Subject: Heavy robot for our leased machining cells

Hello,

We lease automated machining cells to foundries and engine plants. For these we need a six-axis industrial robot arm with a pedestal and a tool gripper, 500 a year. It changes cutting tools in the machines. With the gripper off, it handles castings. The cells move to new customers often, the crews don't know them, and the robots get knocked about.

The arm must carry 500 kg with its centre 350 mm in front of the tool flange, and reach 2,826 mm from its upright axis to the wrist centre. Stations stand all round it, so no direction may be closed to it. A half turn at full load and reach may take 3.5 s. It must repeat within ±0.2 mm. If the control fails and it overruns its turning range at full speed, it must stop by itself, and small spare parts should be enough for the repair.

These things are fixed:
- Tool flange to ISO 9409-1-200-6-M12.
- Tools of about 8 kg in SK 50 holders to ISO 7388-1. The spindle nose is 128.57 mm across. A tool must stay held when the air fails.
- The robot's seat is 500 mm above the floor, and the pedestal has a floor patch 1,450 mm square.
- Our cabinet has three drive outputs of 31 A and three of 12 A at 400 V, with 2.5 times that in short bursts. It also gives 24 V and a data bus. Power comes through one heavy-duty plug of size 24B. Air is at 6 bar.
- Our trucks lift 3,500 kg on forks 125 × 50 mm. They must lift robot, pedestal and gripper in one go.

The cells run three shifts in coolant mist and chips.

We aim at a price of €110,000 each, without the cabinet.

Regards,
Head of Fleet Engineering

The designer's answer:

**What 500 kg asks of each axis**

The load weighs 4.9 kN and sits 350 mm off the flange. With 290 mm from wrist centre to flange, it hangs 640 mm from the bend axis A5: 4.9 × 0.64 = 3.1 kNm. With the wrist bent square, A4 sees the same.

The reach is split as 500 mm from the upright axis to the shoulder, a 1,300 mm link arm, and a forearm of 1,025 mm with a 55 mm offset. Together that is 2,826 mm. With everything stretched level, the load puts 4.9 × 1.665 = 8.2 kNm on A3 and 4.9 × 2.965 = 14.5 kNm on A2. I estimate that the robot's own links add 2.2 and 12 kNm.

Tilt on the base is about 35 kNm at rest. In a hard stop of A2 it is about 50 kNm: 25 from the drive, 17 from the counterbalance, and 8 from the weight beyond the shoulder.

**A jointed arm, not a portal**

A portal could carry the load, but stations all round at 2.8 m would need a frame over 5.6 m wide, rebuilt at every move. A jointed arm on a pedestal stands on one small patch and travels in one piece.

**The shoulder needs help**

A2 has to hold about 27 kNm. The largest motor I can hang on a 31 A output gives 56 Nm at standstill. Through a 251:1 reducer at 80% that is 11.2 kNm. A counterweight for the missing 16 kNm, 0.8 m behind the shoulder, would weigh 16,000 / (9.81 × 0.8) = 2,040 kg, and the truck couldn't lift the robot.

So a hydropneumatic cylinder pulls on a crank of the link arm. Its 80 mm bore and 45 mm rod leave 3,436 mm². At 224 bar that pulls 77 kN, and on a 219 mm lever it gives 17 kNm. With the link arm level, that leaves the motor just under 10 kNm. The drawback shows with the arm and load level in front and the link arm upright or leaning back. Upright, the cylinder's line runs through the shoulder and relieves nothing, so A2 holds the same 10.4 kNm as A3. Leaning back 40°, the weights before and behind the shoulder cancel out, and the cylinder alone pulls with about 63 kN on 174 mm, which is 11 kNm. This pose sets A2's ratio: 225:1 would allow 80°/s, but gives only 10 kNm. With 251:1 the axis turns at 72°/s and, on estimated weights, just holds the load.

**Six motors, two sizes**

The price decides this: one 9 kW motor serves A1 to A3, and one 5 kW motor serves A4 to A6. Ratios are chosen so that each turns at about 3,000 rpm at full joint speed.

| Axis | Ratio | Gravity, worst pose | Rated | Peak |
|---|---|---|---|---|
| A1 | 201 | none | 9.0 kNm | 22 kNm |
| A2 | 251 | about 11 | 11.2 | 25 |
| A3 | 241 | about 10.4 | 10.7 | 22 |
| A4 | 201 | about 3.3 | 3.3 | 8 |
| A5 | 216 | about 3.3 | 3.5 | 8 |
| A6 | 141 | none on axis | 2.1 | 4 |

A6 can hold the 500 kg up to 2.1 / 4.9 = 0.43 m off its axis.

For the half turn, load and links have an inertia of about 10,200 kg m². A1's peak gives 22,000 / 10,200 = 2.2 rad/s², so 90°/s is reached in 0.73 s and the turn takes 2.7 s.

The reducers are bought two-stage cycloidal units. Their own main bearings carry the joints; only A5 has another bearing, which props its far side. At A4, a tilt of 12.3 kNm over load centres 140 mm apart puts 88 kN on each taper roller bearing, which can bear 165 kN running.

**Keeping weight out of the wrist**

Motors at the wrist would be simpler, but A3 has only 0.3 kNm in hand. Moving two 20 kg motors from behind the elbow to the wrist would cost it over 0.5 kNm. All three wrist motors therefore stand in a row on the arm's rear.

Three concentric shafts run forward. The outer one drives A4's reducer. The others end in mitre gears, and two toothed belts carry the drives 240 mm forward past the swinging housing. The A4 and A6 motors reach the centre through spur gears and idlers.

The spur gears are hardened but their flanks aren't ground, which serves the price. Two meshes with 0.24 mm of backlash each, at a radius of 48.75 mm and behind 201:1, move the load by about 0.03 mm.

The shafts plug into the arm by splines, so the wrist comes off as one unit.

**Iron castings, and an arm of aluminium**

Base frame, column, link arm, wrist input housing, fork and swing housing are sand-cast in ductile iron. At 500 a year patterns and cores pay, and hollow shapes with reducer seats come in one piece. Weldments would need many seams and a stress relief before machining.

The arm is A356-T6. In iron the same walls would weigh about 2.6 times as much, and A2 can't carry that 1.3 m out. Its M16 screws reach 38 and 40 mm into it, so that the threads hold their preload.

The base frame's tower is 506 mm outside and about 460 mm inside at its foot, so 50 kNm gives 12 MPa. Eight M24 bolts hold the foot, and the outermost see about 25 kN each.

Guards, cable duct and valve box are laser-cut sheet, which needs no tooling. The pedestal is welded from plate, and its top is faced after welding.

**A full circle and a stop**

A fixed stop always closes part of the circle. Here a lug under the column drags a lever that lies loose round the base tower. The lever swings 21.5° to either side before it meets a buffer, which leaves ±185° of travel.

A run into it at full speed brings ½ × 10,200 × 1.57² = 12.6 kJ. The buffer's steel tube crushes at 150 kN over 90 mm and takes 13.5 kJ. The lug's two 20 mm pins then carry 180 kN, which is 287 MPa in shear. Afterwards the buffer is replaced. A2, A3 and A5 have polyurethane buffers.

**Gripper**

A welded frame carries a bought parallel gripper of 1,200 N that holds on loss of air. Two jaws put lips into the holder's groove. The slot in the sole is 134 mm wide and passes the spindle nose with 2.7 mm on each side.

**Cables and hose**

All cables enter through one box at the base and loop round A1 inside the guard. Those for the arm then follow the link arm outside. The 17.5 mm motor cables would like a bend radius of 7.5 × 17.5 = 131 mm. Inside the guard they get an estimated 81 to 92 mm. As drawn, the loop is a wearing part, and it carries 400 V and the motors' earth. It stands upright and climbs 365 mm from base to column, which is room for a bend of 365 / 2 = 182 mm. So it must be laid in a rounder fold that keeps to 131 mm and clears A1's buffers over the whole travel.

**Assembly and service**

1. Weld the pedestal and machine its top.
2. Join column, A1 reducer and base frame, and bolt them down.
3. Hang on the link arm, then the arm with its reducer.
4. Fit the offset gears and motor plate, plug in the wrist, and fit its motors.
5. Pin and charge the counterbalance.
6. Lay the harness; fit gripper and covers; fill with oil; master the axes.

Gears run in oil behind lip seals, with magnetic plugs. Only the belt case is dry.

**Check against the brief**

- 500 kg at 350 mm: not shown. A2 to A5 have almost nothing in hand, and the links' weights are estimates: they must be worked out from the model, and ratios raised where torque falls short. A2 needs 10.4 to 11 kNm with the arm level in front and the link arm anywhere from upright to fully back, against 56 × 251 × 0.8 = 11.2 kNm rated. Long holds heat the motors and are to be tested. At 3,000 rpm 9 kW is only 29 Nm, so the working cycle's mean torque must be worked out too.
- Reach: met, 2,826 mm.
- All directions: met, 370° of travel.
- Half turn: met by calculation, 2.7 s of 3.5 s.
- Repeatability of ±0.2 mm: to be tested.
- Overrun: missed if the motor keeps driving, which adds up to 22 / 0.358 × 0.09 = 5.5 kJ. With the drive cut, 12.6 kJ stand against 13.5 kJ, a thin margin that is to be tested. The tubes must crush over more than 12.6 / (150 − 22 / 0.358) = 0.142 m, plus a reserve which that test must set; such buffers no longer fit inside the guard, which must widen along with the base and the column's disc. The floor patch has 170 mm to spare for that.
- Tool flange: met, six M12 on a 200 mm circle round a 125 mm pilot.
- Holder and spindle nose: met, with lips in the groove and 134 mm for a nose of 128.57 mm. Air failure: the gripper is sold as holding, but its maker must state the force left for the 8 kg. With this gripper, A4 and A6 are limited to ±190°, and A6 must stay square to the fork when A5 is beyond 100°. The gripper's hose bends tightly and is a wearing part. Its bends must be checked against the radius that hose and conduit allow, and widened where they are tighter.
- Seat height: met, 500 mm.
- Floor patch: met, 1,280 mm across of 1,450 mm.
- Cabinet: plug, 24 V and data bus met. That the motors give 56 and 22 Nm on 31 and 12 A must be confirmed from their data sheets. Peaks need up to 2.5 times the standstill torque; to be tested.
- Truck: met on mass and fork size. The mass is estimated at 2,825 kg, and heavy castings may bring it to about 2,950 kg. The fork pockets are 150 × 62 mm. The balance on the forks, with the arm folded, is to be tested. Trucks usually lift their rated load at 500 mm from the fork's heel, so the centre of mass must be worked out first.
- Mist, chips and three shifts: missed by the cable loop round A1, which bends its motor cables to as little as 81 mm where they need 131 mm. The rest is to be tested.
- Knocks: not shown. The conduit outside the link arm has no guard and needs one, or a blow agreed with you to test it.
- Volume of 500 a year: the processes suit it.
- Price: not costed; quotes must be summed against €110,000 before release. Two motor sizes, unground gear flanks, sand castings and untooled sheet serve it.
- Casting soundness: the base frame's foot and a clamp pad on the arm may hold small shrinkage voids. The first castings are to be cut open.

The model that follows doesn't yet have the longer crush tubes with the wider guard around them or the rounder cable loop. Both hold up its release, for your crews' safety.

design.py (build123d, millimetres) builds the pieces and their assembly, and ends with product, the parts list, where each made piece names the folder of its shop programs. Its other words: bodies: what moves as one, the first standing still; joins: how the copies of a body hold; joints: a tree, each at 0 in the pose drawn; stops: copies that meet at the end of a range; loops: pins that close a linkage; couples: gears, screws, belts and cables; followers: pushed along until they touch; cables: drawn only; order: each copy with the way it comes from, and how far; show: about six seconds of the product at work; stands: false if it is held, hung or bolted down; mounted: what a wall, door or bench holds; pushed: stays until it is moved on; yearly: how many are made in a year; spec: the ratings, loads, sizes and flows of such a product; drives: what moves each axis; tools: tool points with their payload; harnesses: wires and cables with their ends, holds and runs, cut to length; tolerances: datums, sizes and fits that matter, by piece. Part 1 of 6:

FILE: design.py
"""Heavy six-axis robot, 500 kg at 2,826 mm, on its pedestal, with a tool gripper."""

import math
from functools import cache
from typing import NamedTuple

from build123d import *


# ---------------------------------------------------------------- axes
PEDESTAL_H = 500
A2_OUT, A2_UP = 500, 1045
LINK_L = 1300
ARM_L, ARM_DROP = 1025, 55
FLANGE_L = 290
A1, A2, A3, A4, A5, A6 = 37, -126, 136, 90, 55, -90
TOOL_CLOCK = 90  # the gripper sits so that its hose lies untwisted when A4 and A6 add up to nought
TRAVEL = {"A1": (A1, -185, 185), "A2": (A2, -130, 20), "A3": (A3, -100, 144),
          "A4": (A4, -350, 350), "A5": (A5, -120, 120), "A6": (A6, -350, 350)}
OVERRUN = 1.5  # from the controller's limit to the buffer
MASTERING = {"A1": 87, "A2": -90, "A3": 90}  # where each gauge cartridge stands over its notch; the wrist is mastered at nought

BASE = Pos(0, 0, PEDESTAL_H)
COLUMN = BASE * Rot(0, 0, 90 + A1)
LINK = COLUMN * Pos(A2_OUT, 0, A2_UP) * Rot(0, A2, 0)
ARM = LINK * Pos(LINK_L, 0, 0) * Rot(0, A3, 0)
FORK = ARM * Pos(ARM_L, 0, -ARM_DROP) * Rot(A4, 0, 0)
SWING = FORK * Rot(0, A5, 0)
HAND = SWING * Pos(FLANGE_L, 0, 0) * Rot(A6 + TOOL_CLOCK, 0, 0)

STOCK = 4  # machining stock on castings
PITCH = {3: 0.5, 4: 0.7, 5: 0.8, 6: 1, 8: 1.25, 10: 1.5, 12: 1.75, 16: 2, 20: 2.5, 24: 3}
CLEARANCE = {3: 3.4, 4: 4.5, 5: 5.5, 6: 6.6, 8: 9, 10: 11, 12: 13.5, 16: 17.5, 20: 22, 24: 26}


def facing(way, x=0, y=0, z=0):
    """The work plane through a point that looks along +X, -X, +Y, -Y, +Z or -Z."""
    normal = [(way[1] == axis) * int(way[0] + "1") for axis in "XYZ"]
    return Plane((x, y, z), (0, 1, 0) if way[1] == "X" else (1, 0, 0), normal)


def flip(plane):
    return Plane(plane.origin, plane.x_dir, -plane.z_dir)


def spun(plane, angle):
    return Plane(plane.location * Rot(0, 0, angle))


def circle_of(count, d, start=None):
    """A bolt circle; it straddles the x axis unless a start angle is given."""
    return [polar(d / 2, (180 / count if start is None else start) + 360 * k / count) for k in range(count)]


def grid_of(xs, ys):
    return [(x, y) for x in xs for y in ys]


def box_of(x0, x1, y0, y1, r=0):
    return [(x, y, r) if r else (x, y) for x, y in ((x0, y0), (x1, y0), (x1, y1), (x0, y1))]


CENTRE = [(0, 0)]
PARTED_Y = facing("-Y")  # parting of the castings that are drawn sideways


class Bolts(NamedTuple):
    """A pattern of like screws; grip is the thickness that they clamp."""
    spots: list
    size: int
    length: int
    grip: float


# ---------------------------------------------------------------- reducers and motors
class Reducer(NamedTuple):
    """A two-stage cycloidal unit: the carrier's face at z = 0, the motor toward +z, the ring's flange seated at z = seat."""
    flange: int
    body: int
    carrier: int
    recess: int
    length: int
    seat: int
    ring_bolts: Bolts
    carrier_bolts: Bolts
    ratio: int
    kg: int
    output: float  # where the carrier's face lies along the joint's axis
    cord: int = 4  # of its two O-rings
    rows: tuple = ()  # bore and outside of its bearings, where they are heavier than usual


REDUCERS = {
    "A1": Reducer(600, 520, 460, 300, 190, 105, Bolts(circle_of(16, 560), 16, 60, 35), Bolts(circle_of(12, 360), 20, 70, 40), 201, 215, 460),
    "A2": Reducer(520, 440, 390, 260, 170, 95, Bolts(circle_of(16, 480), 16, 60, 35), Bolts(circle_of(12, 320, 0), 20, 70, 43), 251, 150, -300),
    "A3": Reducer(440, 372, 325, 210, 150, 85, Bolts(circle_of(16, 406), 16, 70, 30), Bolts(circle_of(12, 265), 20, 70, 43), 241, 100, -270),
    # A4 and A5 are rated for 3.7 kNm, 9.3 at a start or stop. The wrist tilts A4 with 5.4 kNm at rest and 12.3 at A5's peak:
    # 88 kN on each of its taper roller bearings, whose load centres lie 140 apart and which bear 165 kN running and 335 at rest.
    "A4": Reducer(280, 230, 200, 120, 160, 57, Bolts(circle_of(10, 254, 0), 12, 40, 22), Bolts(circle_of(18, 146), 12, 180, 160), 201, 44, -340, 2, (165, 216)),
    "A5": Reducer(294, 246, 190, 120, 132, 57, Bolts(circle_of(12, 270), 10, 40, 22), Bolts(circle_of(18, 150), 12, 45, 28), 216, 44, -185, 2, (174, 226)),
    "A6": Reducer(250, 206, 184, 120, 90, 47, Bolts(circle_of(12, 228), 10, 40, 22), Bolts(circle_of(12, 148), 10, 30, 17), 141, 20, 262, 2)}
R1, R2, R3, R4, R5, R6 = REDUCERS.values()
PILOT = 6  # depth of the centring at each carrier
SLIP, TIGHT = 0.04, 0.02  # a spigot's clearance, a pressed shaft's oversize
CENTRING = 0.03  # clearance of the H6/h5 pilots between a reducer and its motor
DOWEL_D, DOWEL_L, SMALL_DOWEL_D, SMALL_DOWEL_L = 12, 30, 6, 10
DIAMOND_D, DIAMOND_LAND = 11.92, 2  # head of the pins that only clock a piece: their hole may lie 0.2 nearer to its pilot or round dowel, or further from it
EDGE_BREAK = 0.4  # of the plates and sheets that are dressed by hand
O_DEPTH, O_WIDTH = 0.8, 1.2  # an O-ring's groove, in cords: 20% squeeze, 82% full
CLINCH_D = 8.7  # hole of a self-clinching nut M6
SET_D, SET_L, SET_BACK = 4, 6, 5  # set screws, and their distance from a hub's end
BUFFER_D, BUFFER_L, BUFFER_STUD = 60, 40, Bolts(CENTRE, 12, 18, 0)  # polyurethane on a steel sole, squeezed against a cast abutment
WRIST_BUFFER_D, WRIST_BUFFER_L, WRIST_BUFFER_STUD = 50, 25, Bolts(CENTRE, 8, 12, 0)
GAUGE_REACH, GAUGE_EAR_T, NOTCH_D, NOTCH_H = 24, 12, 8, 7
GAUGE_RISE = GAUGE_REACH + 1 + NOTCH_H  # from a notch's seat to its cartridge's: the pin passes 1 above it until the probe presses it down
GAUGE_STOCK, GAUGE_STEP, NOTCH_SEAT_D = 3, 12, 22  # both seats are milled into the castings; the step in an ear starts this far inward of the cartridge's axis
PLUG_SUNK = 4  # of the taper plugs

MOTOR_W, MOTOR_FLANGE_T, MOTOR_NOTCH = 180, 18, 54
MAIN_MOTOR_L, WRIST_MOTOR_L = 300, 205
MOTOR_SPIGOT, MOTOR_SHAFT_D, MOTOR_SHAFT_L = 114.3, 35, 70  # 180 mm servo frame
MOTOR_BOLTS = Bolts(circle_of(4, 200), 12, 35, MOTOR_FLANGE_T)
SOCKET_OUT, SOCKET_APART, SOCKET_MOUTH = 124, 28, 72  # the mouths lie this far from the motor's rear
RESOLVER_AMPS, RESOLVER_RATIO = 0.05, 0.5  # at 7 V and 8 kHz
SLEEVE_D, INPUT_D = 56, 36
A1_MOTOR_Z, A2_MOTOR_Y, A3_MOTOR_Y = 780, -98, 150
MOUNT_D, MOUNT_T, MOUNT_RIM_D, MOUNT_RIM_T = 250, 30, 290, 14  # the motor adapters of A1 and A2
MOUNT_BOLTS = Bolts(circle_of(8, 271), 8, 20, 5)
MOUNT_PLUGS = grid_of([0], (-106, 106))  # oil is filled and drawn off beside the motor

# ---------------------------------------------------------------- pedestal, base, guard
PEDESTAL_W, PEDESTAL_FLAT, PEDESTAL_TOP_T = 1120, 560, 35
PEDESTAL_SEAT_D, PEDESTAL_SEAT_T = 1104, 32  # faced after welding
PEDESTAL_WALL_T, PEDESTAL_FOOT_T, PEDESTAL_INSET = 10, 20, 12
FOOT_D, FOOT_RIM_H, DECK_D, DECK_Z = 1050, 28, 890, 130
BASE_WALL = 22
BOLT_OUT, BOLT_APART, POCKET_W, POCKET_BACK = 486, 107, 280, 448
BASE_BOLTS = Bolts(grid_of((-BOLT_OUT, BOLT_OUT), (-BOLT_APART, BOLT_APART)) + grid_of((-BOLT_APART, BOLT_APART), (-BOLT_OUT, BOLT_OUT)), 24, 65, 36)
BASE_DOWELS = grid_of((-BOLT_OUT, BOLT_OUT), [0])
ANCHORS = circle_of(4, 1200, 0) + circle_of(4, 1264)  # M24, each 50 clear of its wall
DRAIN_D, DRAINS = 70, grid_of((-165, 165), (-280, 280))
TUNNEL = (255, 405, 48, 110)  # fork pockets: x from, to; z from, to
GUARD_R, GUARD_T, GUARD_TOP, GUARD_ARC = 433, 3, 560, 171
SOCKET_SIDE = -32  # bearing of the connector box
GUARD_STARTS = (SOCKET_SIDE + 8.9, SOCKET_SIDE + 180.1)
GUARD_SCREW_ANGLES, GUARD_SCREW_Z = (12, 61, 110, 159), 146
GUARD_BOLT = Bolts(CENTRE, 6, 12, GUARD_T)
DUCT_OUT, DUCT_W, DUCT_TOP, DUCT_T = 500, 126, 530, 3
DUCT_FOOT_Z = DECK_Z - 2
DUCT_BOLTS, DUCT_DOWELS = Bolts(grid_of((398, 468), (-40, 40)), 10, 25, 8), grid_of((395, 468), [0])
DUCT_DEPTH, DUCT_CAP_BOLT, DUCT_CAP_IN, DUCT_CAP_DOWN = 76, Bolts(CENTRE, 6, 12, DUCT_T), 44, 20
SCREEN_D, SCREEN_W, SCREEN_UP, SCREEN_IN, SCREEN_Z, SCREEN_BOLTS = 43, 18, 44, 65, 326, Bolts(grid_of([0], (-18, 18)), 6, 12, DUCT_T)
INLET_W, INLET_H, INLET_L, INLET_Z, INLET_PLATE_T = 120, 170, 105, 335, 5
INLET_BOLTS = Bolts(grid_of((-46, 46), (-72, 72)), 6, 16, DUCT_T)
X30_X, X30_W, X30_L = -16, 35, 112  # heavy-duty housing of size 24B
X30_BOLTS = Bolts(grid_of((X30_X - 16, X30_X + 16), (-65, 65)), 4, 10, 4)
ROUND_SOCKETS = {"X31": (26, -18, 20), "X32": (26, 12, 16), "air": (26, 40, 16)}  # x, y, thread
EARTH_AT, FRAME_EARTH_AT, EARTH_L, LUG_T = (28, -50), (420, 0), 16, 2
EARTH_BAR_X, EARTH_BAR_H, EARTH_BAR_PITCH, EARTH_BAR_BOLTS = 362, 24, 11, Bolts(grid_of([0], (-46, 46)), 6, 20, 10)
# A1's trailing stop: the lever's eye lies on a ledge round the tower, and the column's lug drags it onto one of two buffers, which gives the 370 degrees.
# The drive alone presses a buffer with 61 kN, which its pad bears. A run into it at full speed, load and reach brings 12.6 kJ:
# its tube then crushes by 84 at 150 kN, which is 180 kN on the lug's shear pins, and is replaced
LEVER_SIDE, LEVER_SEAT_D, LEVER_EYE_D, LEVER_Z, LEVER_L, LEVER_T, LEVER_FLANK = -22.5, 474, 542, 412, 392, 25, 15
LEVER_SWING = TRAVEL["A1"][2] + OVERRUN - 180 + LEVER_FLANK
LEVER_KEEPER = Bolts(CENTRE, 8, 12, 0)
CRASH_D, CRASH_L, CRASH_OUT, A1_BUFFER_Z = 76, 140, 358, LEVER_Z + LEVER_T / 2
STOP_LUG_SIDE, STOP_LUG_OUT, STOP_LUG_L, STOP_LUG_H, STOP_LUG_T, STOP_LUG_FOOT, STOP_FINGER_W = LEVER_SIDE + 90, 262, 200, 118, 52, 40, 64
SHEAR_PINS, SHEAR_PIN_D, SHEAR_PIN_L, SHEAR_PIN_IN = grid_of([280], (-22, 22)), 20, 60, 26  # pressed home in the lug; the column covers their ends
SHEAR_PIN_ROOM = 0.1  # in the reducer's ring, so that both pins go in

# ---------------------------------------------------------------- column
DISC_D, DISC_Z, DISC_T = 880, R1.output + R1.seat, 32
HOOD = [  # z, rear, front, right, bowl x, y, crease x, y, lip, cheek, corner
    (585, -398, 405, 215, -285, 225, -110, 335, 365, 305, 150),
    (660, -384, 440, 198, -262, 200, -85, 300, 350, 270, 120),
    (725, -392, 515, 190, -230, 190, -55, 278, 335, 222, 95),
    (775, -450, 598, 190, -195, 198, -25, 262, 318, 178, 75),
    (835, -497, 685, 190, -160, 208, 15, 250, 298, 140, 60),
    (895, -455, 736, 190, -125, 204, 50, 242, 280, 125, 50),
    (935, -305, 757, 190, -65, 194, 80, 235, 262, 115, 45),
    (1000, -175, 776, 190, 25, 184, 130, 227, 248, 108, 40),
    (1045, -95, 780, 190, 75, 176, 165, 221, 242, 105, 40),
    (1150, 85, 760, 188, 185, 160, 245, 202, 220, 100, 40),
    (1250, 230, 691, 184, 302, 128, 343, 152, 155, 94, 40),
    (1300, 335, 616, 176, 392, 100, 425, 110, 108, 85, 38),
    (1320, 425, 553, 168, 455, 86, 472, 90, 88, 78, 24),
    (1325, 485, 515, 162, 492, 78, 496, 80, 79, 74, 8)]
HOOD_WALL = 19
HOOD_ROOM = [  # the hood's inside, row for row: z, rear, front
    (612, -366, 385), (660, -362, 415), (725, -368, 480), (775, -340, 560), (835, -312, 650), (895, -290, 705), (935, -245, 732),
    (1000, -134, 754), (1045, -56, 758), (1150, 122, 736), (1250, 274, 655), (1285, 358, 590)]
WINDOW = [(104, -104, 40), (104, 104, 50), (-90, 160, 300), (-290, 150, 100), (-340, -10, 90), (-262, -104, 50)]  # squared to pass the motor
SIDE_PORT = box_of(-100, 205, 825, 935, 50)
PIVOT_X, PIVOT_Z, HORN_D, PIN_FACE_Y = -420, 835, 132, -367
DIMPLE_AT, DIMPLE_D, DIMPLE_HEADING = (-366, 104, 830), 118, 138
A2_RECESS_D = 410
CHEEK_RIB, CHEEK_RIB_Z, CHEEK_RIB_D = [(-60, 266), (0, 298), (75, 315), (160, 291), (240, 258), (300, 242), (370, 221)], 715, 18
A2_STOP_R, A3_STOP_R, BUFFER_Y = 302, 266, -256
A1_GAUGE_R, A1_GAUGE_Z, A1_NOTCH_ASIDE, A2_GAUGE_SIDE = 460, DISC_Z + GAUGE_EAR_T - GAUGE_STOCK, -19, 45
CONVERTER_AT, CONVERTER_W, CONVERTER_H = (-432, -122, 662), 200, 62
CONVERTER_BOLTS = Bolts(grid_of((-74, 74), (-45, 45)), 6, 16, 5)
LID_BOLTS = Bolts(grid_of((-90, 90), (-90, 90)), 5, 12, 3)
BOARD_L, BOARD_W, BOARD_T, BOARD_X, BOARD_Z = 90, 168, 1.6, -35, 18
BOARD_BOLTS = Bolts(grid_of((-38, 22), (-72, 72)) + grid_of([22], [12]), 3, 8, BOARD_T)
GLAND_YS, GLAND_Z = [24 * k for k in range(-3, 4)], 25
CONDUIT_D, CLAMP_UP, CLAMP_L, CLAMP_W = 56, 36, 90, 30
HOSE_D, BALL_D, BALL_L, BALL_UP = 39, 166, 130, 66
REEL_D, REEL_W, REEL_OUT, REEL_LUG_T = 66, 28, 125, 4
CLAMP_BOLTS = Bolts(grid_of([0], (-35, 35)), 6, 80, 68)
PLATE_CLAMP_BOLTS = CLAMP_BOLTS._replace(length=75)
SMALL_CLAMP_D, CLIP_D, SMALL_CLIP_D, CLIP_BOLT = 35, 22, 18, Bolts([(0, 22)], 6, 12, 2)
LOOP_R = 368  # radius of the A1 cable loop

# ---------------------------------------------------------------- link arm and counterbalance
LINK_ROWS = [  # x, y from, to, half height, fullness
    (95, -400, -308, 185, 0.8), (130, -480, -305, 218, 0.8), (195, -556, -302, 238, 0.8), (300, -604, -296, 240, 0.8),
    (500, -618, -305, 216, 0.79), (750, -622, -325, 182, 0.78), (950, -608, -318, 182, 0.78), (1100, -582, -292, 194, 0.8),
    (1250, -535, -284, 200, 0.85), (1350, -490, -286, 188, 0.85), (1420, -455, -295, 140, 0.85)]
LINK_CORE = [  # x, y from, to, half height, corner
    (140, -468, -346, 186, 58), (240, -546, -342, 199, 100), (330, -584, -322, 213, 100), (500, -595, -328, 194, 100),
    (750, -599, -348, 160, 100), (950, -585, -341, 160, 100), (1060, -540, -333, 159, 100), (1190, -490, -330, 168, 58)]
SHOULDER_D, ELBOW_D, ELBOW_Y = 460, 416, -482
SHOULDER_WELL_D, ELBOW_WELL_D, ELBOW_COVER_D, ELBOW_COVER_Y = 392, 332, 372, -466
SHOULDER_T, RUN_OUT_X, RUN_OUT_R, RUN_OUT_ANGLE = 56, 20, 140, 42  # the beam's sides run out along the rim of the shoulder disc
ELBOW_COVER_BOLTS = Bolts(circle_of(6, 352), 6, 12, 2)
STRIKER_Y = -228  # edge of the stop collar and of the elbow's lug
NOTCH_Y = STRIKER_Y - GAUGE_STOCK
COLLAR = (270, 328, -10, 58)  # stop collar: radius from, to; angle from, to
ELBOW_LUG = (232, 300, 12)  # radius from, to; half angle
LINK_CLAMP_XS, LINK_CLAMP_Y = (450, 900), -626
CRANK_R, CRANK_ANGLE, CRANK_BOSS_D, BALANCE_Y = 225, 103, 118, -392
CRANK_AT = polar(CRANK_R, CRANK_ANGLE)
BARREL_D, BARREL_BORE, BARREL_X, BARREL_L, ROD_D = 100, 80, 100, 440, 45
EYE_D, EYE_W, EYE_L, EYE_BORE, EYE_BALL_W = 124, 44, 85, 50, 35
HEAD_X, HEAD_T, HEAD_W, HEAD_H = 530, 60, 116, 360
GLAND_BOLTS = Bolts(circle_of(4, 88), 8, 35, 18)
ROD_L, PISTON_L = 454, 51  # the piston stays 8 short of the head with the A2 buffer squeezed flat
FLASK_D, FLASK_L, FLASK_UP = 160, 250, 150
PIN_BOLT = Bolts(CENTRE, 12, 25, 6)

# ---------------------------------------------------------------- arm
ARM_REAR, ARM_FRONT, PLATE_T, MOTOR_PITCH = -295, 470, 25, 195
PLATE_W, PLATE_L, PLATE_R = 214, 602, 55
ARM_ROWS = [  # x, z from, to, y from, to, fullness
    (ARM_REAR - STOCK, -362, 252, -110, 110, 1), (-225, -352, 244, -120, 118, 1), (-120, -312, 222, -138, 130, 0.95), (0, -272, 200, -148, 134, 0.9),
    (150, -240, 165, -146, 134, 0.82), (300, -212, 112, -138, 135, 0.66), (400, -197, 88, -135, 135, 0.58), (455, -189, 79, -134, 134, 0.55)]
ARM_WALL, TUBE_D = 20, 280
CHAMBER = box_of(-62, 62, -330, 220, 60)  # gear chamber, y and z
BULKHEAD_X, BULKHEAD_T = -235, 28
PLATE_BOLTS = Bolts(grid_of((-80, 80), (-215, -30, 30, 215)), 10, 35, 14)
NECK_BOLTS = Bolts(circle_of(10, 164), 16, 60, 22)
NECK_DOWELS, NECK_SEAL_D, NECK_CORD = circle_of(2, 240, 0), 196, 4  # the O-ring lies outside the screws, whose heads are in the oil
PILOT_RING_D = 125
ARM_CLAMPS = [(285, -40, 180, 152), (-70, 36, 246, 160)]  # x, y, z, heading
ACCESS_AT, ACCESS_D = (190, -105), 80
BRACKET_AT, BOX_TILT = (365, -40), 15
BRACKET_BOLTS = Bolts(grid_of((-55, 15), (-35, 25)), 10, 25, 8)


# ---------------------------------------------------------------- wrist drive
class Key(NamedTuple):
    """A parallel key of DIN 6885, with the depths of its seats."""
    width: int
    height: int
    shaft: float
    hub: float
    length: int = 18


class Splines(NamedTuple):
    """An involute spline that centres on its flanks and slides in its hub."""
    module: float
    teeth: int
    length: int

    @property
    def tip(self):
        return self.module * (self.teeth + 2)

    @property
    def neck(self):
        return self.module * (self.teeth - 2.8)

    @property
    def bore(self):
        return self.module * (self.teeth - 1.8)


SMALL_KEY, LONG_KEY, WIDE_KEY, MOTOR_KEY = Key(5, 5, 3, 2.3), Key(5, 5, 3, 2.3, 40), Key(10, 6, 3.7, 2.4), Key(10, 8, 5, 3.3, 50)
SMALL_SPLINE, A6_SPLINE, A4_SPLINE = Splines(0.8, 19, 24), Splines(1, 32, 28), Splines(1, 52, 18)  # the small one bears 14 MPa at the peak of 53 Nm
SPLINE_PLAY, RUN_OUT = 0.06, 14  # across a tooth; the neck in which the hob runs out
SPUR_M, SPUR_Z, SPUR_W, SPUR_HUB_L, BACKLASH = 2.5, 39, 20, 46, 0.12
GEARS_X = -288  # rear face of the offset gears
IDLER_TAIL_D, IDLER_TAIL, IDLER_SPACER_L = 16.95, 16, GEARS_X - ARM_REAR - 0.2  # an idler pin is pressed into the bulkhead, and its tail lies in the motor plate
ROD17, TUBE35, HUB45, HUB65 = (d + TIGHT / 2 for d in (17, 35, 45, 65))  # k5 under the ball bearings, which are all C3
PIN17, TUBE55, TUBE58 = 17 + 2 * TIGHT, 55 - TIGHT, 57.9  # ground
SEAT40, SEAT62, SEAT68, SEAT90, SEAT140 = 39.99, 62, 67.99, 89.99, 139.98  # J6 in the steel cartridges, M6 in the idlers and castings
TRACK17, TRACK35, CUP23, CUP42 = 17, 35, 22.985, 41.98  # h5 tracks and N6 seats of the drawn needle cups
CUP_L, LARGE_CUP_L, CUP_SEAL_L, THRUST_L, COLLAR_L = 12, 16, 4, 4, 8
THRUST_ROOM = THRUST_L + 0.05
BEARINGS = {"6203": (17, 40, 12), "6007": (35, 62, 14), "61909": (45, 68, 12), "61913": (65, 90, 13), "61920": (100, 140, 20)}
RETAINER_BOLTS, SLEEVE_BOLTS = Bolts(grid_of((-38, 38), (-44, 44)), 6, 16, 3), Bolts(circle_of(2, 76), 6, 12, 2)  # they hold outer rings
PLATE_BEARING_Z, BULKHEAD_SEAL_X = 8.8, BULKHEAD_X + 22  # the middle motor's spigot traps the bearing in the plate
BELT_SPAN, PULLEY_Z, PULLEY_D, PULLEY_L, BELT_W = 240, 40, 100.5, 28, 20  # HTD 8M
GROOVE_R, GROOVE_DEPTH, GROOVE_FLARE, TOOTH_R = 2.63, 3.6, 7, 1  # groove H8M of ISO 13050
MITRE_BACK, SMALL_MITRE_BACK = 72, 43  # mounting distances
SMALL_MITRE_FRONT = 21.5
SMALL_MITRE_END = SMALL_MITRE_FRONT + 0.2  # its shaft ends short, so that the washer bears on the gear
CARTRIDGE_D, CARTRIDGE_SEAT, PULLEY_Y = 100, 150, 160
CARTRIDGE_BOLTS = Bolts(circle_of(4, 124, 0), 8, 20, 10)
SLEEVE_LIP_D, SLEEVE_LIP_T = 123, 3  # the A4 carrier traps this lip of the bearing sleeve
ROLLER_D, ROLLER_L, ROLLER_THROW, ROLLER_SPACERS = 60, 26, 8, (11, 43)
OUTER_PULLEY_Y = PULLEY_Y + PULLEY_L + THRUST_ROOM
ROLLER_BOLTS = [Bolts([(-BELT_SPAN / 2 - 12 * side, side * ((PULLEY_D - ROLLER_D) / 2 + ROLLER_THROW))], 8, length, spacer + ROLLER_L)
                for side, length, spacer in zip((1, -1), (50, 80), ROLLER_SPACERS)]  # each belt has a tensioner of its own
END_BOLT = Bolts(CENTRE, 6, 12, 2)

# ---------------------------------------------------------------- wrist
FORK_ROWS = [  # x, y from, to, half height, fullness
    (-325, -96, 96, 94, 0.55), (-290, -128, 135, 92, 0.7), (-230, -165, 165, 86, 0.9), (-140, -170, 175, 86, 1)]
CHEEK_ROWS = [  # the cheek carries A5's torque, and runs into its hub at the hub's full height and thickness
    (-295, -105, -40, 45, 0.8), (-250, -165, -70, 76, 0.9), (-190, -197, -100, 90, 1), (-120, -212, -160, 106, 1), (-20, -212, -188, 105, 1)]
CHEEK_D, CHEEK_Y, HUB_COVER_D, HUB_COVER_T = 216, -209, 200, 16
GAP_Y, BELT_RIM_Y, BELT_COVER_H, BELT_RADII, BELT_RIM = 130, 215, 24, (95, 112), 17
SWING_D, NOSE_D, SWING_TOP = R5.flange + 4, 250, 126
A5_STOP_X, A5_GAUGE_X = 195, 138  # along the nose
FLANGE_D, FLANGE_T = 250, FLANGE_L - R6.output  # ISO 9409-1-200-6-M12
TOOL_BOLTS, TOOL_DOWEL = Bolts(circle_of(6, 200, 0), 12, 35, 20), [(0, 100)]

# ---------------------------------------------------------------- gripper and its supply
ADAPTER_T, GRIP_T, WEB_Z = 20, 8, 62
SOLE_Y, ROOF_Y, HOLDER_X, ROOF_END = -138, 22, 485, 606
HOLDER_D, HOLDER_GROOVE_D, JAW_T, JAW_Y = 97.5, 91.25, 20, -117  # steep taper SK 50 of ISO 7388-1
JAW_LIP, NOSE_GAP = 36, 134  # the open jaws pass the holder's flange with 3 to spare, and the sole clears a spindle nose of 128.57
CHUCK_X, CHUCK_L, CHUCK_W, CHUCK_H, JAW_STROKE = 310, 70, 190, 60, 16
CHUCK_BOLTS = Bolts(grid_of((CHUCK_X + 12, CHUCK_X + 36), (-40, 40)), 8, 20, GRIP_T)
JAW_BOLTS = Bolts(grid_of([CHUCK_X + CHUCK_L + 18], (30, 54)), 8, 35, 20)
VALVE_BOX_L, VALVE_BOX_W, VALVE_BOX_H, VALVE_BOX_T = 420, 200, 112, 3
BOX_BACK, BOX_UP, BOX_OUT = 120, 200, 145  # the valve box's floor from the bracket's screws
BOX_BOLTS = Bolts(grid_of((65, 135), (-65, 20)), 8, 12, VALVE_BOX_T)
VALVE_BOLTS = Bolts(grid_of((-10, 30), [50]), 6, 45, 36)
HOOD_SCREW_XS, HOOD_SCREW_Z = (-170, 170), 20


# ---------------------------------------------------------------- features
def turned(profile, plane=Plane.XY, mode=Mode.ADD):
    """Revolves corners (diameter, z) about the plane's normal; a third number rounds that corner."""
    with BuildSketch(Plane(plane.origin, plane.x_dir, -plane.y_dir)) as outline:
        rounded_polygon([(d / 2, *rest) for d, *rest in profile])
    revolve(outline.sketch, Axis(plane.origin, plane.z_dir), mode=mode)


def rounded_polygon(corners, mode=Mode.ADD):
    """A polygon in the current sketch; a third number is that corner's radius."""
    points = [c[:2] for c in corners]
    if sum(a[0] * b[1] - a[1] * b[0] for a, b in zip(points, points[1:] + points[:1])) < 0:
        points.reverse()
    with BuildSketch() as shape:
        Polygon(*points, align=None)
        for x, y, radius in (c for c in corners if len(c) == 3):
            fillet(shape.vertices().sort_by_distance((x, y, 0))[0], radius)
    add(shape.sketch, mode=mode)


def prism(corners, plane, height, mode=Mode.ADD):
    with BuildSketch(plane) as outline:
        rounded_polygon(corners)
    extrude(outline.sketch, height, dir=plane.z_dir, mode=mode)


def drafted(x0, x1, y0, y1, up, down, plane=Plane.XY, r=8, mode=Mode.ADD):
    """A cast block that narrows to both sides of the parting plane."""
    outlines = []
    for level in sorted({-down, 0, up}):
        less = abs(level) * DRAFT
        with BuildSketch(plane.offset(level)) as outline:
            rounded_polygon(box_of(x0 + less, x1 - less, y0 + less, y1 - less, r))
        outlines.append(outline.sketch.face())
    loft(outlines, ruled=True, mode=mode)


def drum(d, z0, z1, plane=Plane.XY, bore=0, spots=CENTRE, mode=Mode.ADD):
    with BuildSketch(plane.offset(z0)) as outline:
        with Locations(*spots):
            Circle(d / 2)
            if bore:
                Circle(bore / 2, mode=Mode.SUBTRACT)
    extrude(outline.sketch, z1 - z0, dir=plane.z_dir, mode=mode)


def boss(d, depth, plane, spots=CENTRE, draft=3, mode=Mode.ADD):
    """Cast bosses, d across at the plane and widening behind it."""
    with Locations(plane):
        with Locations(*spots):
            Cone(d / 2 + depth * math.tan(math.radians(draft)), d / 2, depth, align=(Align.CENTER, Align.CENTER, Align.MAX), mode=mode)


def even(rows, count):
    """Rows at even steps, on curves that pass through the given ones and never overshoot them."""
    steps = [math.hypot(b[0] - a[0], max(abs(v - u) for u, v in zip(a[1:], b[1:]))) for a, b in zip(rows, rows[1:])]
    rates = [[(v - u) / h for u, v in zip(a, b)] for a, b, h in zip(rows, rows[1:], steps)]
    slopes = [rates[0], *([2 * p * q / (p + q) if p * q > 0 else 0 for p, q in zip(a, b)] for a, b in zip(rates, rates[1:])), rates[-1]]
    out = []
    for i in range(count):
        s, k = i * sum(steps) / (count - 1), 0
        while k < len(steps) - 1 and s > steps[k]:
            s, k = s - steps[k], k + 1
        t, h = s / steps[k], steps[k]
        out.append([(1 + 2 * t) * (1 - t) ** 2 * a + t * (1 - t) ** 2 * h * p + t * t * (3 - 2 * t) * b + t * t * (t - 1) * h * q
                    for a, b, p, q in zip(rows[k], rows[k + 1], slopes[k], slopes[k + 1])])
    return out


DRAFT = math.tan(math.radians(2))


def section(x, y0, y1, z0, z1, full):
    """A rounded section across X, widest at the parting z = 0; full is 0.55 for an ellipse and 1 for a soft box."""
    y, half, halves = (y0 + y1) / 2, (y1 - y0) / 2, []
    for high in (z1, z0):
        lean = DRAFT * full * abs(high)
        poles = [(half, 0), (half - lean, full * high), (full * (half - 2 * lean), high)]
        poles += [(-u, v) for u, v in reversed(poles)]
        halves.append(Edge.make_bspline([(x, y + u, v) for u, v in poles], [0, 0, 0, 0, 1, 1, 2, 2, 2, 2], 3))
    return Wire(halves)


def flowing(rows, at=Plane.XY, outline=section, mode=Mode.ADD):
    """Lofts a smooth body through the rows."""
    loft([at * Face(outline(*row)) for row in even(rows, max(24, 3 * len(rows) + 2))], mode=mode)


def hood_section(z, rear, front, right, bowl_x, bowl_y, crease_x, crease_y, lip, cheek, corner):
    """A level section of the column's hood, parted at y = 0: bowl, crease, lip and cheek on the left, a plain wall on the right."""
    run = front - corner - crease_x
    left = [(rear, 0), (rear + 0.05 * (bowl_x - rear) + 3, 0.55 * bowl_y), ((rear * 3 + bowl_x * 2) / 5, 0.88 * bowl_y), (bowl_x, bowl_y),
            ((bowl_x + 4 * crease_x) / 5, (bowl_y + 4 * crease_y) / 5), (crease_x, crease_y), (crease_x + run / 12, (3 * crease_y + lip) / 4),
            (crease_x + run / 3, lip), (crease_x + run * 0.6, (lip + 3 * cheek) / 4), (front - corner, cheek), (front - corner / 4, cheek - corner / 5), (front - 4, cheek - corner), (front, 0)]
    wall = [(front, 0), (front - 5, -0.8 * right), (front - corner / 2, -right), (crease_x, -right),
            ((rear + bowl_x) / 2, -right), (rear + 0.05 * (bowl_x - rear) + 4, -0.8 * right), (rear, 0)]
    return Wire([Edge.make_bspline([(x, y, z) for x, y in poles], [0] * 3 + list(range(len(poles) - 2)) + [len(poles) - 3] * 3, 3) for poles in (left, wall)])


def hood_core_section(*row):
    """The core follows the hood's section in flats."""
    curves = [edge.geom_adaptor() for edge in hood_section(*row).edges()]
    return Face(Wire.make_polygon([Vector(curve.Value(curve.LastParameter() * k / 12)) for curve in curves for k in range(12)]))


class Holes(NamedTuple):
    """Like drilled holes under a work plane; depth is that of the full diameter."""
    plane: Plane
    spots: list
    d: float
    depth: float
    thread: float = 0
    thread_depth: float = 0
    reamed: bool = False
    point: int = 140


class Seat(NamedTuple):
    """A round milled face or bore with its floor in the plane; clear is the diameter that is open before. A fit is finish-bored, with a lead-in."""
    plane: Plane
    d: float
    height: float
    clear: float = 0
    spots: list = CENTRE
    fit: bool = False


class Flat(NamedTuple):
    """A milled face, pocket or keyway with its floor in the plane and corners of radius r."""
    plane: Plane
    length: float
    width: float
    r: float
    height: float
    spots: list = CENTRE


class Ring(NamedTuple):
    """A milled ring with its floor in the plane: a groove, or the ledge round a spigot, which has a lead-in."""
    plane: Plane
    bore: float
    d: float
    height: float
    spigot: bool = False
    spots: list = CENTRE


LEAD_IN = 0.8


def thread(plane, spots, size, depth, pitch=0):
    pitch = pitch or PITCH[size]
    return Holes(plane, spots, round(size - pitch, 1), depth + 3 * pitch, size, depth)


def tapped(plane, bolts):
    return thread(plane, bolts.spots, bolts.size, math.ceil(bolts.length - bolts.grip + 2 * PITCH[bolts.size]))


def passing(plane, bolts, depth=0):
    return Holes(plane, bolts.spots, CLEARANCE[bolts.size], (depth or bolts.grip) + 1)


def machined(*cuts):
    tools = []
    for cut in cuts:
        with BuildPart() as tool:
            if isinstance(cut, Flat):
                with BuildSketch():
                    if 2 * cut.r == cut.width:
                        SlotOverall(cut.length, cut.width)
                    else:
                        RectangleRounded(cut.length, cut.width, cut.r)
                extrude(amount=cut.height)
            elif isinstance(cut, Ring):
                mouth = [(cut.bore - 2 * LEAD_IN, cut.height), (cut.bore, cut.height - LEAD_IN)] if cut.spigot else [(cut.bore, cut.height)]
                turned([(cut.bore, 0), (cut.d, 0), (cut.d, cut.height), *mouth])
            elif isinstance(cut, Seat):
                mouth = [(cut.d, cut.height - LEAD_IN), (cut.d + 2 * LEAD_IN, cut.height)] if cut.fit else [(cut.d, cut.height)]
                turned([(0, 0), (cut.d, 0), *mouth, (0, cut.height)])
            else:
                wide, deep, d = (cut.d, cut.depth - 1, cut.d - 0.3) if cut.reamed else (cut.thread, cut.thread_depth, cut.d)
                mouth = [(wide, 0), (wide, -deep), (d, -deep)] if wide else [(d, 0)]
                turned([(0, 0), *mouth, (d, -cut.depth), (0, -cut.depth - d / 2 / math.tan(math.radians(cut.point / 2)))])
        tools += [cut.plane * Pos(*spot) * tool.solid() for spot in cut.spots]
    if tools:
        add(tools, mode=Mode.SUBTRACT)


class Steps(NamedTuple):
    """A turned piece along z from 0: each step is (diameter, z at which it ends); a groove is (root diameter, from, to), and its corner radius if it has one."""
    outside: list
    inside: list = ()
    edge: float = 0.5
    grooves: list = ()


def stepped(steps, edge, bore=False):
    """The corners (diameter, z) of the steps, with a chamfer on each edge that stands out."""
    corners, side = [], -1 if bore else 1
    for k, (d, end) in enumerate(steps):
        for z, other, way in ((steps[k - 1][1] if k else 0, k - 1, 1), (end, k + 1, -1)):
            drop = side * (d - steps[other][0]) if 0 <= other < len(steps) else d
            corners += [(d - 2 * side * edge, z), (d, z + way * edge)][::way] if d and drop > 3 * edge else [(d, z)]
    return corners


def lathe(shape, plane=Plane.XY):
    inside = shape.inside or [(0, shape.outside[-1][1])]
    corners = stepped(shape.outside, shape.edge) + stepped(inside, shape.edge, bore=True)[::-1]
    turned(corners, plane)
    for root, start, end, *radius in shape.grooves:
        turned([(root, start, *radius), (root + 30, start), (root + 30, end), (root, end, *radius)], plane, Mode.SUBTRACT)


def o_groove(bore, cord, z):
    """The groove, centred at z, for an O-ring that seals in this bore."""
    return bore - 2 * O_DEPTH * cord, z - O_WIDTH * cord / 2, z + O_WIDTH * cord / 2


def keyway(bore, key, z0, z1, plane=Plane.XY):
    """A hub's keyway toward +x."""
    prism(box_of(0, bore / 2 + key.hub, -key.width / 2, key.width / 2), plane.offset(z0), z1 - z0, Mode.SUBTRACT)


def key_seats(d, key, *places):
    """A shaft's key seats toward +x, centred at the places along z."""
    return Flat(Plane((d / 2 - key.shaft, 0, 0), (0, 0, 1), (1, 0, 0)), key.length, key.width, key.width / 2, key.shaft + 0.5, [(z, 0) for z in places])


def half_tooth(module, teeth, radius, backlash):
    """Half of a 20 degree involute tooth's angle at this radius, in degrees."""
    pitch = module * teeth / 2
    base = pitch * math.cos(math.radians(20))
    roll = lambda r: math.tan(math.acos(base / r)) - math.acos(base / r)
    return math.degrees((math.pi * module / 2 - backlash) / (2 * pitch) + roll(pitch) - roll(max(radius, base)))


def flank(module, teeth, count, backlash=BACKLASH, addendum=1):
    """Points (radius, half of the tooth's angle) up a flank."""
    pitch = module * teeth / 2
    low = max(pitch * math.cos(math.radians(20)), pitch - 1.25 * module)
    radii = [low + (pitch + addendum * module - low) * k / (count - 1) for k in range(count)]
    return [(r, half_tooth(module, teeth, r, backlash)) for r in radii]


def spline_bore(spline):
    """The outline of a splined hub's bore; a gap points to +x."""
    module, teeth, _ = spline
    side = [(r, half_tooth(module, teeth, r, -SPLINE_PLAY)) for r in (spline.bore / 2 - 0.1, *(module * (teeth / 2 + rise) for rise in (-0.4, 0.3, 1.2)))]
    return [polar(r, 360 * k / teeth + way * half) for k in range(teeth) for way in (-1, 1) for r, half in side[::-way]]


def groove_side():
    """One side of the pulley groove on +x: the end of its root arc, the end of its flank, and the middle and end of its tip arc."""
    rise, aside = Vector(polar(1, GROOVE_FLARE)), Vector(polar(1, GROOVE_FLARE + 90))
    foot = Vector(PULLEY_D / 2 - GROOVE_DEPTH + GROOVE_R, 0) + aside * GROOVE_R
    beside = foot + aside * TOOTH_R
    centre = beside + rise * (math.sqrt((PULLEY_D / 2 - TOOTH_R) ** 2 - beside.dot(aside) ** 2) - beside.dot(rise))
    return [(p.X, p.Y) for p in (foot, *(centre + way.normalized() * TOOTH_R for way in (-aside, centre.normalized() - aside, centre)))]


@cache
def pulley_outline():
    with BuildLine() as tooth:
        for foot, *tip in (groove_side(), mirrored(groove_side())):
            Line(foot, tip[0])
            ThreePointArc(*tip)
        ThreePointArc(foot, (PULLEY_D / 2 - GROOVE_DEPTH, 0), groove_side()[0])
        ThreePointArc(groove_side()[-1], polar(PULLEY_D / 2, 180 / PULLEY_Z), Vector(tip[-1]).rotate(Axis.Z, 360 / PULLEY_Z))
    with BuildSketch() as outline:
        make_face([Rot(0, 0, 360 * k / PULLEY_Z) * edge for k in range(PULLEY_Z) for edge in tooth.edges()])
    return outline.sketch


@cache
def spur_outline(module, teeth, *form):
    side, root = flank(module, teeth, 6, *form), module * (teeth / 2 - 1.25)
    with BuildLine() as tooth:
        rising, falling = ([polar(r, way * half) for r, half in side] for way in (-1, 1))
        Spline(*rising)
        ThreePointArc(rising[-1], (side[-1][0], 0), falling[-1])
        Spline(*falling)
        if side[0][0] > root + 0.001:
            Line(polar(root, -side[0][1]), rising[0])
            Line(falling[0], polar(root, side[0][1]))
        ThreePointArc(polar(root, side[0][1]), polar(root, 180 / teeth), polar(root, 360 / teeth - side[0][1]))
    with BuildSketch() as outline:
        make_face([Rot(0, 0, 360 * k / teeth) * edge for k in range(teeth) for edge in tooth.edges()])
    return outline.sketch


class Panel(NamedTuple):
    """A flat of sheet with round holes (diameter, spots), windows, and flaps (start, end, angle, panel) that fold up from its edges, or down by a negative angle."""
    outline: list
    holes: list = ()
    windows: list = ()
    flaps: list = ()


def panel_face(panel):
    with BuildSketch() as flat:
        rounded_polygon(panel.outline)
        for d, spots in panel.holes:
            with Locations(*spots):
                Circle(d / 2, mode=Mode.SUBTRACT)
        for window in panel.windows:
            rounded_polygon(window, Mode.SUBTRACT)
    return flat.sketch


def hinge_of(start, end):
    """The middle of a panel's edge, x along it and y outward."""
    return Pos((start[0] + end[0]) / 2, (start[1] + end[1]) / 2) * Rot(0, 0, math.degrees(math.atan2(end[1] - start[1], end[0] - start[0])))


def bend_radius(t):
    return t if t < 3 else 1.5 * t


def folded(panel, t, at=Location()):
    extrude(at * panel_face(panel), t, dir=Plane(at).z_dir)
    for start, end, angle, flap in panel.flaps:
        edge, centre = at * hinge_of(start, end), t + bend_radius(t) if angle > 0 else -bend_radius(t)
        with BuildSketch(Plane(edge * Pos(0, 0, t / 2) * Rot(90, 0, 0))) as cut:
            Rectangle(math.dist(start, end), t)
        revolve(cut.sketch, Axis((edge * Pos(0, 0, centre)).position, Plane(edge).x_dir * angle), abs(angle))
        folded(flap, t, edge * Pos(0, 0, centre) * Rot(angle, 0, 0) * Pos(0, 0, -centre))


def flap(width, length, holes=(), r=0):
    tip = [(width / 2, length, r), (-width / 2, length, r)] if r else [(width / 2, length), (-width / 2, length)]
    return Panel([(-width / 2, 0), (width / 2, 0), *tip], holes)


def clear_of(bolts, x=0, y=0):
    return CLEARANCE[bolts.size], [(x + u, y + v) for u, v in bolts.spots]


# ---------------------------------------------------------------- seats that the joints share
def ring_seat(unit, plane, bore_stock=2 * STOCK):
    """Face, pilot bore and threads for a reducer's ring; plane is that of its carrier's face."""
    look = flip(plane)
    return [Seat(look.offset(-unit.seat), unit.flange + 20, STOCK, unit.body - 24),
            Seat(look.offset(-unit.length - 2), unit.body, unit.length + 2 - unit.seat, unit.body - bore_stock, fit=True),
            tapped(look.offset(-unit.seat), unit.ring_bolts)]


def dowel_spot(unit):
    spots = unit.carrier_bolts.spots
    return [polar(math.hypot(*spots[0]), math.degrees(math.atan2(*spots[0][::-1])) - 180 / len(spots))]


def oil_port(plane, wall):
    return [Seat(plane, 30, 8), thread(plane, CENTRE, 16, wall + 3, 1.5)]


def carrier_seat(unit, plane, rim=0):
    """Pilot, dowel hole, bolt holes and oil port of a hub on a main reducer's carrier."""
    back = flip(plane).offset(unit.carrier_bolts.grip)
    return [Seat(plane.offset(PILOT), rim or unit.carrier + 60, STOCK, unit.recess - 20), Seat(plane, unit.carrier, PILOT, unit.recess - 20, fit=True),
            passing(plane, unit.carrier_bolts, unit.carrier_bolts.grip + 3), Holes(plane, dowel_spot(unit), DOWEL_D, DOWEL_L / 2 + 2, reamed=True),
            Seat(back, 33, STOCK, spots=unit.carrier_bolts.spots), *oil_port(back, unit.carrier_bolts.grip - 8)]


def motor_seat(plane):
    return [Flat(plane, MOTOR_W + 16, MOTOR_W + 16, 10, STOCK), Seat(plane.offset(-5), MOTOR_SPIGOT, 5, 60, fit=True), tapped(plane, MOTOR_BOLTS)]


def adapter_seat(motor_face):
    """Recess, pilot bore and threads for a motor adapter, cut from the reducer's side."""
    ledge = flip(motor_face).offset(MOUNT_T - MOUNT_RIM_T)
    return [Seat(ledge, MOUNT_RIM_D + 2, MOUNT_RIM_T + 2, MOUNT_D - 2 * STOCK), Seat(flip(motor_face).offset(-STOCK), MOUNT_D, MOUNT_T - MOUNT_RIM_T + STOCK, MOUNT_D - 2 * STOCK, fit=True),
            thread(ledge, MOUNT_BOLTS.spots, MOUNT_BOLTS.size, 22)]


def clamp_seat(plane, height=8):
    return [Flat(plane, CLAMP_W + 40, CLAMP_L + 40, 10, height), tapped(plane, CLAMP_BOLTS)]


def upright(rows):
    """Rows (x, z from, to, y from, to, fullness) of a body that is parted at y = 0."""
    return [(x, z0, z1, -y1, -y0, full) for x, z0, z1, y0, y1, full in rows]


def level(rows, wall=0):
    """Rows (x, y from, to, half height, fullness) of a body that is parted at z = 0."""
    return [(x, y0 + wall, y1 - wall, wall - half, half - wall, full) for x, y0, y1, half, full in rows]


def radial(radius, angle, z, plane=Plane.XY):
    """The work plane that touches a cylinder about the plane's normal."""
    return Plane(plane.location * Plane((*polar(radius, angle), z), (*polar(1, angle + 90), 0), (*polar(1, angle), 0)).location)


def gauge_hole(plane):
    return thread(plane, CENTRE, 8, GAUGE_EAR_T + 3, 1)


def gauge_step(plane):
    """The cartridge's seat, milled across the tip of its ear; x points to the tip."""
    return Flat(plane, 40, 60, 10, GAUGE_STOCK + 2, [(20 - GAUGE_STEP, 0)])


def notch_hole(plane):
    return Holes(plane, CENTRE, NOTCH_D, 11, reamed=True)


def zero_slot(face, d, angle):
    """A slot in a rim. A4 and A6 are mastered by laying a setting key, which bridges the reducer's flange, into the slots of both their links."""
    return Flat(spun(face, angle).offset(-16), 24, 8, 4, 16, [(d / 2 + 5, 0)])


def plug_port(plane, depth):
    """An oil way for a taper plug, which seals in its thread."""
    return [thread(plane, CENTRE, 16, 18, 1.5), Holes(plane, CENTRE, 12, depth, point=118)]


def across(plane, y):
    """The section through a plane's x and z, at y."""
    return Plane(plane.location * facing("-Y", y=y).location)


def gauge_ear(unit, plane, radius):
    """The cast ear that reaches round a reducer's flange and holds a gauge cartridge; plane: square to the axis, x toward the ear."""
    rim, seat, back = unit.flange / 2, -unit.output - unit.seat - 3, -STRIKER_Y - GAUGE_RISE
    prism([(rim - 5, seat - 24), (rim - 5, seat), (rim + 13, seat), (rim + 13, back + GAUGE_EAR_T), (radius + 15, back + GAUGE_EAR_T), (radius + 15, back),
           (radius - 13, back), (rim + 22, seat - 24)], across(plane, 14), 28)


def ear_seat(plane, radius):
    return flip(Plane(plane.location * Pos(radius, 0, -NOTCH_Y - GAUGE_RISE)))


class Stop(NamedTuple):
    """An end stop of A2 or A3. The plane's x is where the link's striking face arrives, and the buffer stands to that side of it."""
    plane: Plane
    radius: int
    side: int

    @property
    def seat(self):
        return Plane(self.plane.location * Plane((self.radius, self.side * BUFFER_L, -BUFFER_Y), (1, 0, 0), (0, -self.side, DRAFT)).location)


def abutment(stop, length, root):
    """The cast block behind a buffer, from the level root outward."""
    grown, half = (-BUFFER_Y - root) * DRAFT, BUFFER_D / 2 + 2
    drafted(stop.radius - half - grown, stop.radius + half + grown, *sorted(stop.side * v for v in (BUFFER_L - grown, BUFFER_L + length + grown)),
            half - BUFFER_Y - root, 0, stop.plane.offset(root), 4)


# ---------------------------------------------------------------- base frame
A1_FACE = facing("+Z", z=R1.output)
DUCT_FOOT = spun(facing("+Z", z=DUCT_FOOT_Z), SOCKET_SIDE)
BASE_CLAMP = spun(facing("+Z", *polar(335, -103), DUCT_FOOT_Z), -193)

GUARD_SEATS = [radial(GUARD_R, start + angle, GUARD_SCREW_Z) for start in GUARD_STARTS for angle in GUARD_SCREW_ANGLES]
EARTH_BAR_SEAT = Plane(DUCT_FOOT.location * Pos(EARTH_BAR_X, 0))
LEVER_FACE = spun(facing("+Z", z=LEVER_Z), LEVER_SIDE)
LEVER_KEEPERS = [radial(LEVER_SEAT_D / 2, angle, LEVER_Z + LEVER_T + 7) for angle in (60, 180, 300)]  # their heads keep the lever down
HORN_PLANS = {side: spun(Plane.XY, LEVER_SIDE + side * (LEVER_SWING + LEVER_FLANK)) for side in (1, -1)}  # x lies along the lever's flank at its stop
HORN_ASIDE, HORN_T, HORN_Z, HORN_H = CRASH_L - STOP_FINGER_W / 2, 50, 318, 65
A1_BUFFERS = [Plane(HORN_PLANS[side].location * facing(way, CRASH_OUT, side * HORN_ASIDE, A1_BUFFER_Z).location) for way, side in (("-Y", 1), ("+Y", -1))]
A1_DRAIN_SIDE, A1_DRAIN_DOWN = 120, 13
A1_DRAIN = radial(LEVER_SEAT_D / 2, A1_DRAIN_SIDE, R1.output - A1_DRAIN_DOWN)  # behind a guard shell
A1_SUMP = Holes(A1_FACE, [polar(R1.recess / 2 - 9, A1_DRAIN_SIDE)], 12, A1_DRAIN_DOWN, point=118)  # joins the recess's cast floor to the drain
BASE_CUTS = [Seat(facing("-Z"), FOOT_D + 60, STOCK, 850), *carrier_seat(R1, A1_FACE), Ring(LEVER_FACE, LEVER_SEAT_D, LEVER_SEAT_D + 20, R1.output + PILOT - LEVER_Z, spigot=True),
             Seat(facing("+Z", z=BASE_BOLTS.grip), 50, 8, spots=BASE_BOLTS.spots), passing(facing("+Z", z=BASE_BOLTS.grip), BASE_BOLTS),
             Flat(DUCT_FOOT, 170, DUCT_W + 4, 10, 36, [(435, 0)]),
             *(thread(DUCT_FOOT, spots, size, BASE_WALL + 2) for spots, size in ((DUCT_BOLTS.spots, DUCT_BOLTS.size), ([FRAME_EARTH_AT], 8))),
             Holes(DUCT_FOOT, DUCT_DOWELS, DOWEL_D, BASE_WALL + 2, reamed=True),
             tapped(EARTH_BAR_SEAT, EARTH_BAR_BOLTS), *clamp_seat(BASE_CLAMP, 20)]
BASE_DRILLING = [*(tapped(seat, GUARD_BOLT) for seat in GUARD_SEATS), Holes(facing("-Z"), BASE_DOWELS, DOWEL_D + 0.2, DOWEL_L / 2 + 2, point=118),
                 *(tapped(seat, LEVER_KEEPER) for seat in LEVER_KEEPERS), *(tapped(seat, BUFFER_STUD) for seat in A1_BUFFERS), A1_SUMP, *plug_port(A1_DRAIN, 100)]


@cache
def base_body():
    """The base frame as moulded: flared foot with four bolt pockets, deck, guard rim, and the tower under the A1 reducer with the horns of its stop."""
    top, under, ceiling = R1.output + PILOT + STOCK, DECK_Z - BASE_WALL, R1.output - R1.carrier_bolts.grip - 2
    with BuildPart() as body:
        turned([(0, -STOCK), (FOOT_D, -STOCK), (FOOT_D - 3, FOOT_RIM_H, 12), (DECK_D, DECK_Z, 8), (2 * GUARD_R, DECK_Z), (2 * GUARD_R - 1.2, DECK_Z + 30),
                (2 * GUARD_R - 16, DECK_Z + 30), (2 * GUARD_R - 100, DECK_Z), (506, DECK_Z, 14), (484, top), (0, top)])
        for turn in range(0, 360, 90):
            side = spun(Plane.XY, turn)
            drafted(400, FOOT_D / 2, -POCKET_W / 2 - 12, POCKET_W / 2 + 12, BASE_BOLTS.grip + 2 + STOCK, 0, side.offset(-STOCK), 20)
            drafted(POCKET_BACK - 3, 600, -POCKET_W / 2 - 3, POCKET_W / 2 + 3, 0, DECK_Z - BASE_BOLTS.grip, side.offset(DECK_Z + 2), 30, Mode.SUBTRACT)
        near, far, back = CRASH_OUT - CRASH_D / 2, CRASH_OUT + CRASH_D / 2, HORN_ASIDE + HORN_T
        for side, plan in HORN_PLANS.items():  # each horn reaches under the lug's way, and rises outside it
            prism([(u, side * v, *r) for u, v, *r in ((235, -15), (far, HORN_ASIDE - 12, 12), (far, back, 12), (265, back, 40), (200, 130))], plan.offset(HORN_Z), HORN_H)
            prism([(u, side * v, *r) for u, v, *r in ((near - 10, HORN_ASIDE), (far, HORN_ASIDE), (far, back, 12), (near - 10, back, 12))], plan.offset(HORN_Z), A1_BUFFER_Z + CRASH_D / 2 - HORN_Z)
        drafted(GUARD_R - 10, DUCT_OUT + 4, -DUCT_W / 2 - 4, DUCT_W / 2 + 4, DUCT_FOOT_Z + STOCK - 40, 0, DUCT_FOOT.offset(40 - DUCT_FOOT_Z))  # seat of the duct
        boss(R1.recess, 18, facing("-Z", z=top - 18), draft=8, mode=Mode.SUBTRACT)
        boss(DRAIN_D, BASE_WALL + 2, facing("-Z", z=under - 1), DRAINS, mode=Mode.SUBTRACT)
        with BuildPart(mode=Mode.SUBTRACT):  # the hollow underside, less the walls of the fork pockets and the bolt pads
            turned([(0, -STOCK), (975, -STOCK), (968, FOOT_RIM_H, 10), (850, under, 15), (462, under, 25), (430, ceiling, 12), (0, ceiling)])
            for side in (-1, 1):
                x0, x1 = sorted((side * (TUNNEL[0] - 19), side * (TUNNEL[1] + 19)))
                drafted(x0, x1, -560, 560, 0, under + 1 - TUNNEL[2] + 15, Plane.XY.offset(under + 1), mode=Mode.SUBTRACT)
            for turn in range(0, 360, 90):
                drafted(428, 560, -160, 160, 0, under + 10, spun(Plane.XY, turn).offset(under), 20, Mode.SUBTRACT)
    return body.part


@cache
def base_rooms():
    inner, outer, low, high = TUNNEL
    with BuildPart() as rooms:
        for side in (-1, 1):
            prism([(side * inner, low, 12), (side * outer, low, 12), (side * outer, high), (side * inner, high, 12)], facing("-Y", y=480), 960)
    return rooms.part


def make_base_frame():
    with BuildPart() as base:
        add(base_body())
        add(base_rooms(), mode=Mode.SUBTRACT)
        machined(*BASE_CUTS, *BASE_DRILLING)
    return base.part


# ---------------------------------------------------------------- rotating column
A2_FACE = facing("+Y", A2_OUT, R2.output, A2_UP)
A1_MOTOR, A2_MOTOR = spun(facing("+Z", z=A1_MOTOR_Z), 180), spun(facing("+Y", A2_OUT, A2_MOTOR_Y, A2_UP), 180)
HORN_FACE = facing("-Y", PIVOT_X, PIN_FACE_Y, PIVOT_Z)
CONVERTER_FACE = spun(facing("-X", *CONVERTER_AT), 180)
COLUMN_CLAMPS = [spun(facing("-Z", *polar(LOOP_R, 170), DISC_Z), 100), facing("-Y", -60, -222, 762), spun(facing("+Z", 230, -308, 648), -35)]
A2_PLANE = facing("-Y", A2_OUT, 0, A2_UP)
A2_STOPS = [Stop(spun(A2_PLANE, side * OVERRUN - limit - edge), A2_STOP_R, side) for side, limit, edge in zip((1, -1), TRAVEL["A2"][1:], COLLAR[2:])]
A1_GAUGE_PLAN = spun(Plane.XY, SOCKET_SIDE + math.degrees(math.asin(A1_NOTCH_ASIDE / A1_GAUGE_R)) - 90 - MASTERING["A1"])
COLUMN_GAUGES = [Plane(A1_GAUGE_PLAN.location * Pos(A1_GAUGE_R, 0, A1_GAUGE_Z)), ear_seat(spun(A2_PLANE, A2_GAUGE_SIDE), A2_STOP_R)]
PIN_SEAT_D, PIN_SEAT_L = 75, 62
KEEPER_D, KEEPER_L, KEEPER_Z, KEEPER_ROOT = 12, 30, 19, 67  # a set screw stands in a groove of each pivot pin


def keeper_seat(face, angle):
    return radial(KEEPER_ROOT / 2 + KEEPER_L, angle, KEEPER_Z - PIN_SEAT_L, face)


def keeper_hole(face, angle):
    return thread(keeper_seat(face, angle).offset(5), CENTRE, KEEPER_D, KEEPER_L + 6)


def pin_seat(plane, d):
    return [Seat(plane, d, STOCK + 2), Seat(plane.offset(-PIN_SEAT_L - 1), PIN_SEAT_D, PIN_SEAT_L + 1, fit=True)]


COLUMN_CUTS = [Seat(facing("-Z", z=DISC_Z), 1010, STOCK, R1.body - 24), *ring_seat(R1, A1_FACE)[1:], tapped(COLUMN_CLAMPS[0], CLAMP_BOLTS),
               *adapter_seat(A1_MOTOR), *ring_seat(R2, A2_FACE), *adapter_seat(A2_MOTOR),
               *pin_seat(HORN_FACE, HORN_D + 4), *clamp_seat(COLUMN_CLAMPS[1], 32),
               Flat(CONVERTER_FACE, CONVERTER_W + 24, CONVERTER_W + 16, 10, 28, [(8, 4)]), tapped(CONVERTER_FACE, CONVERTER_BOLTS)]
COLUMN_STEPS = [gauge_step(seat) for seat in COLUMN_GAUGES]  # cut behind the ears, in the set-ups of the reducers' seats
COLUMN_DRILLING = [tapped(COLUMN_CLAMPS[2], CLAMP_BOLTS), *map(gauge_hole, COLUMN_GAUGES), keeper_hole(HORN_FACE, 0), *(tapped(stop.seat, BUFFER_STUD) for stop in A2_STOPS)]
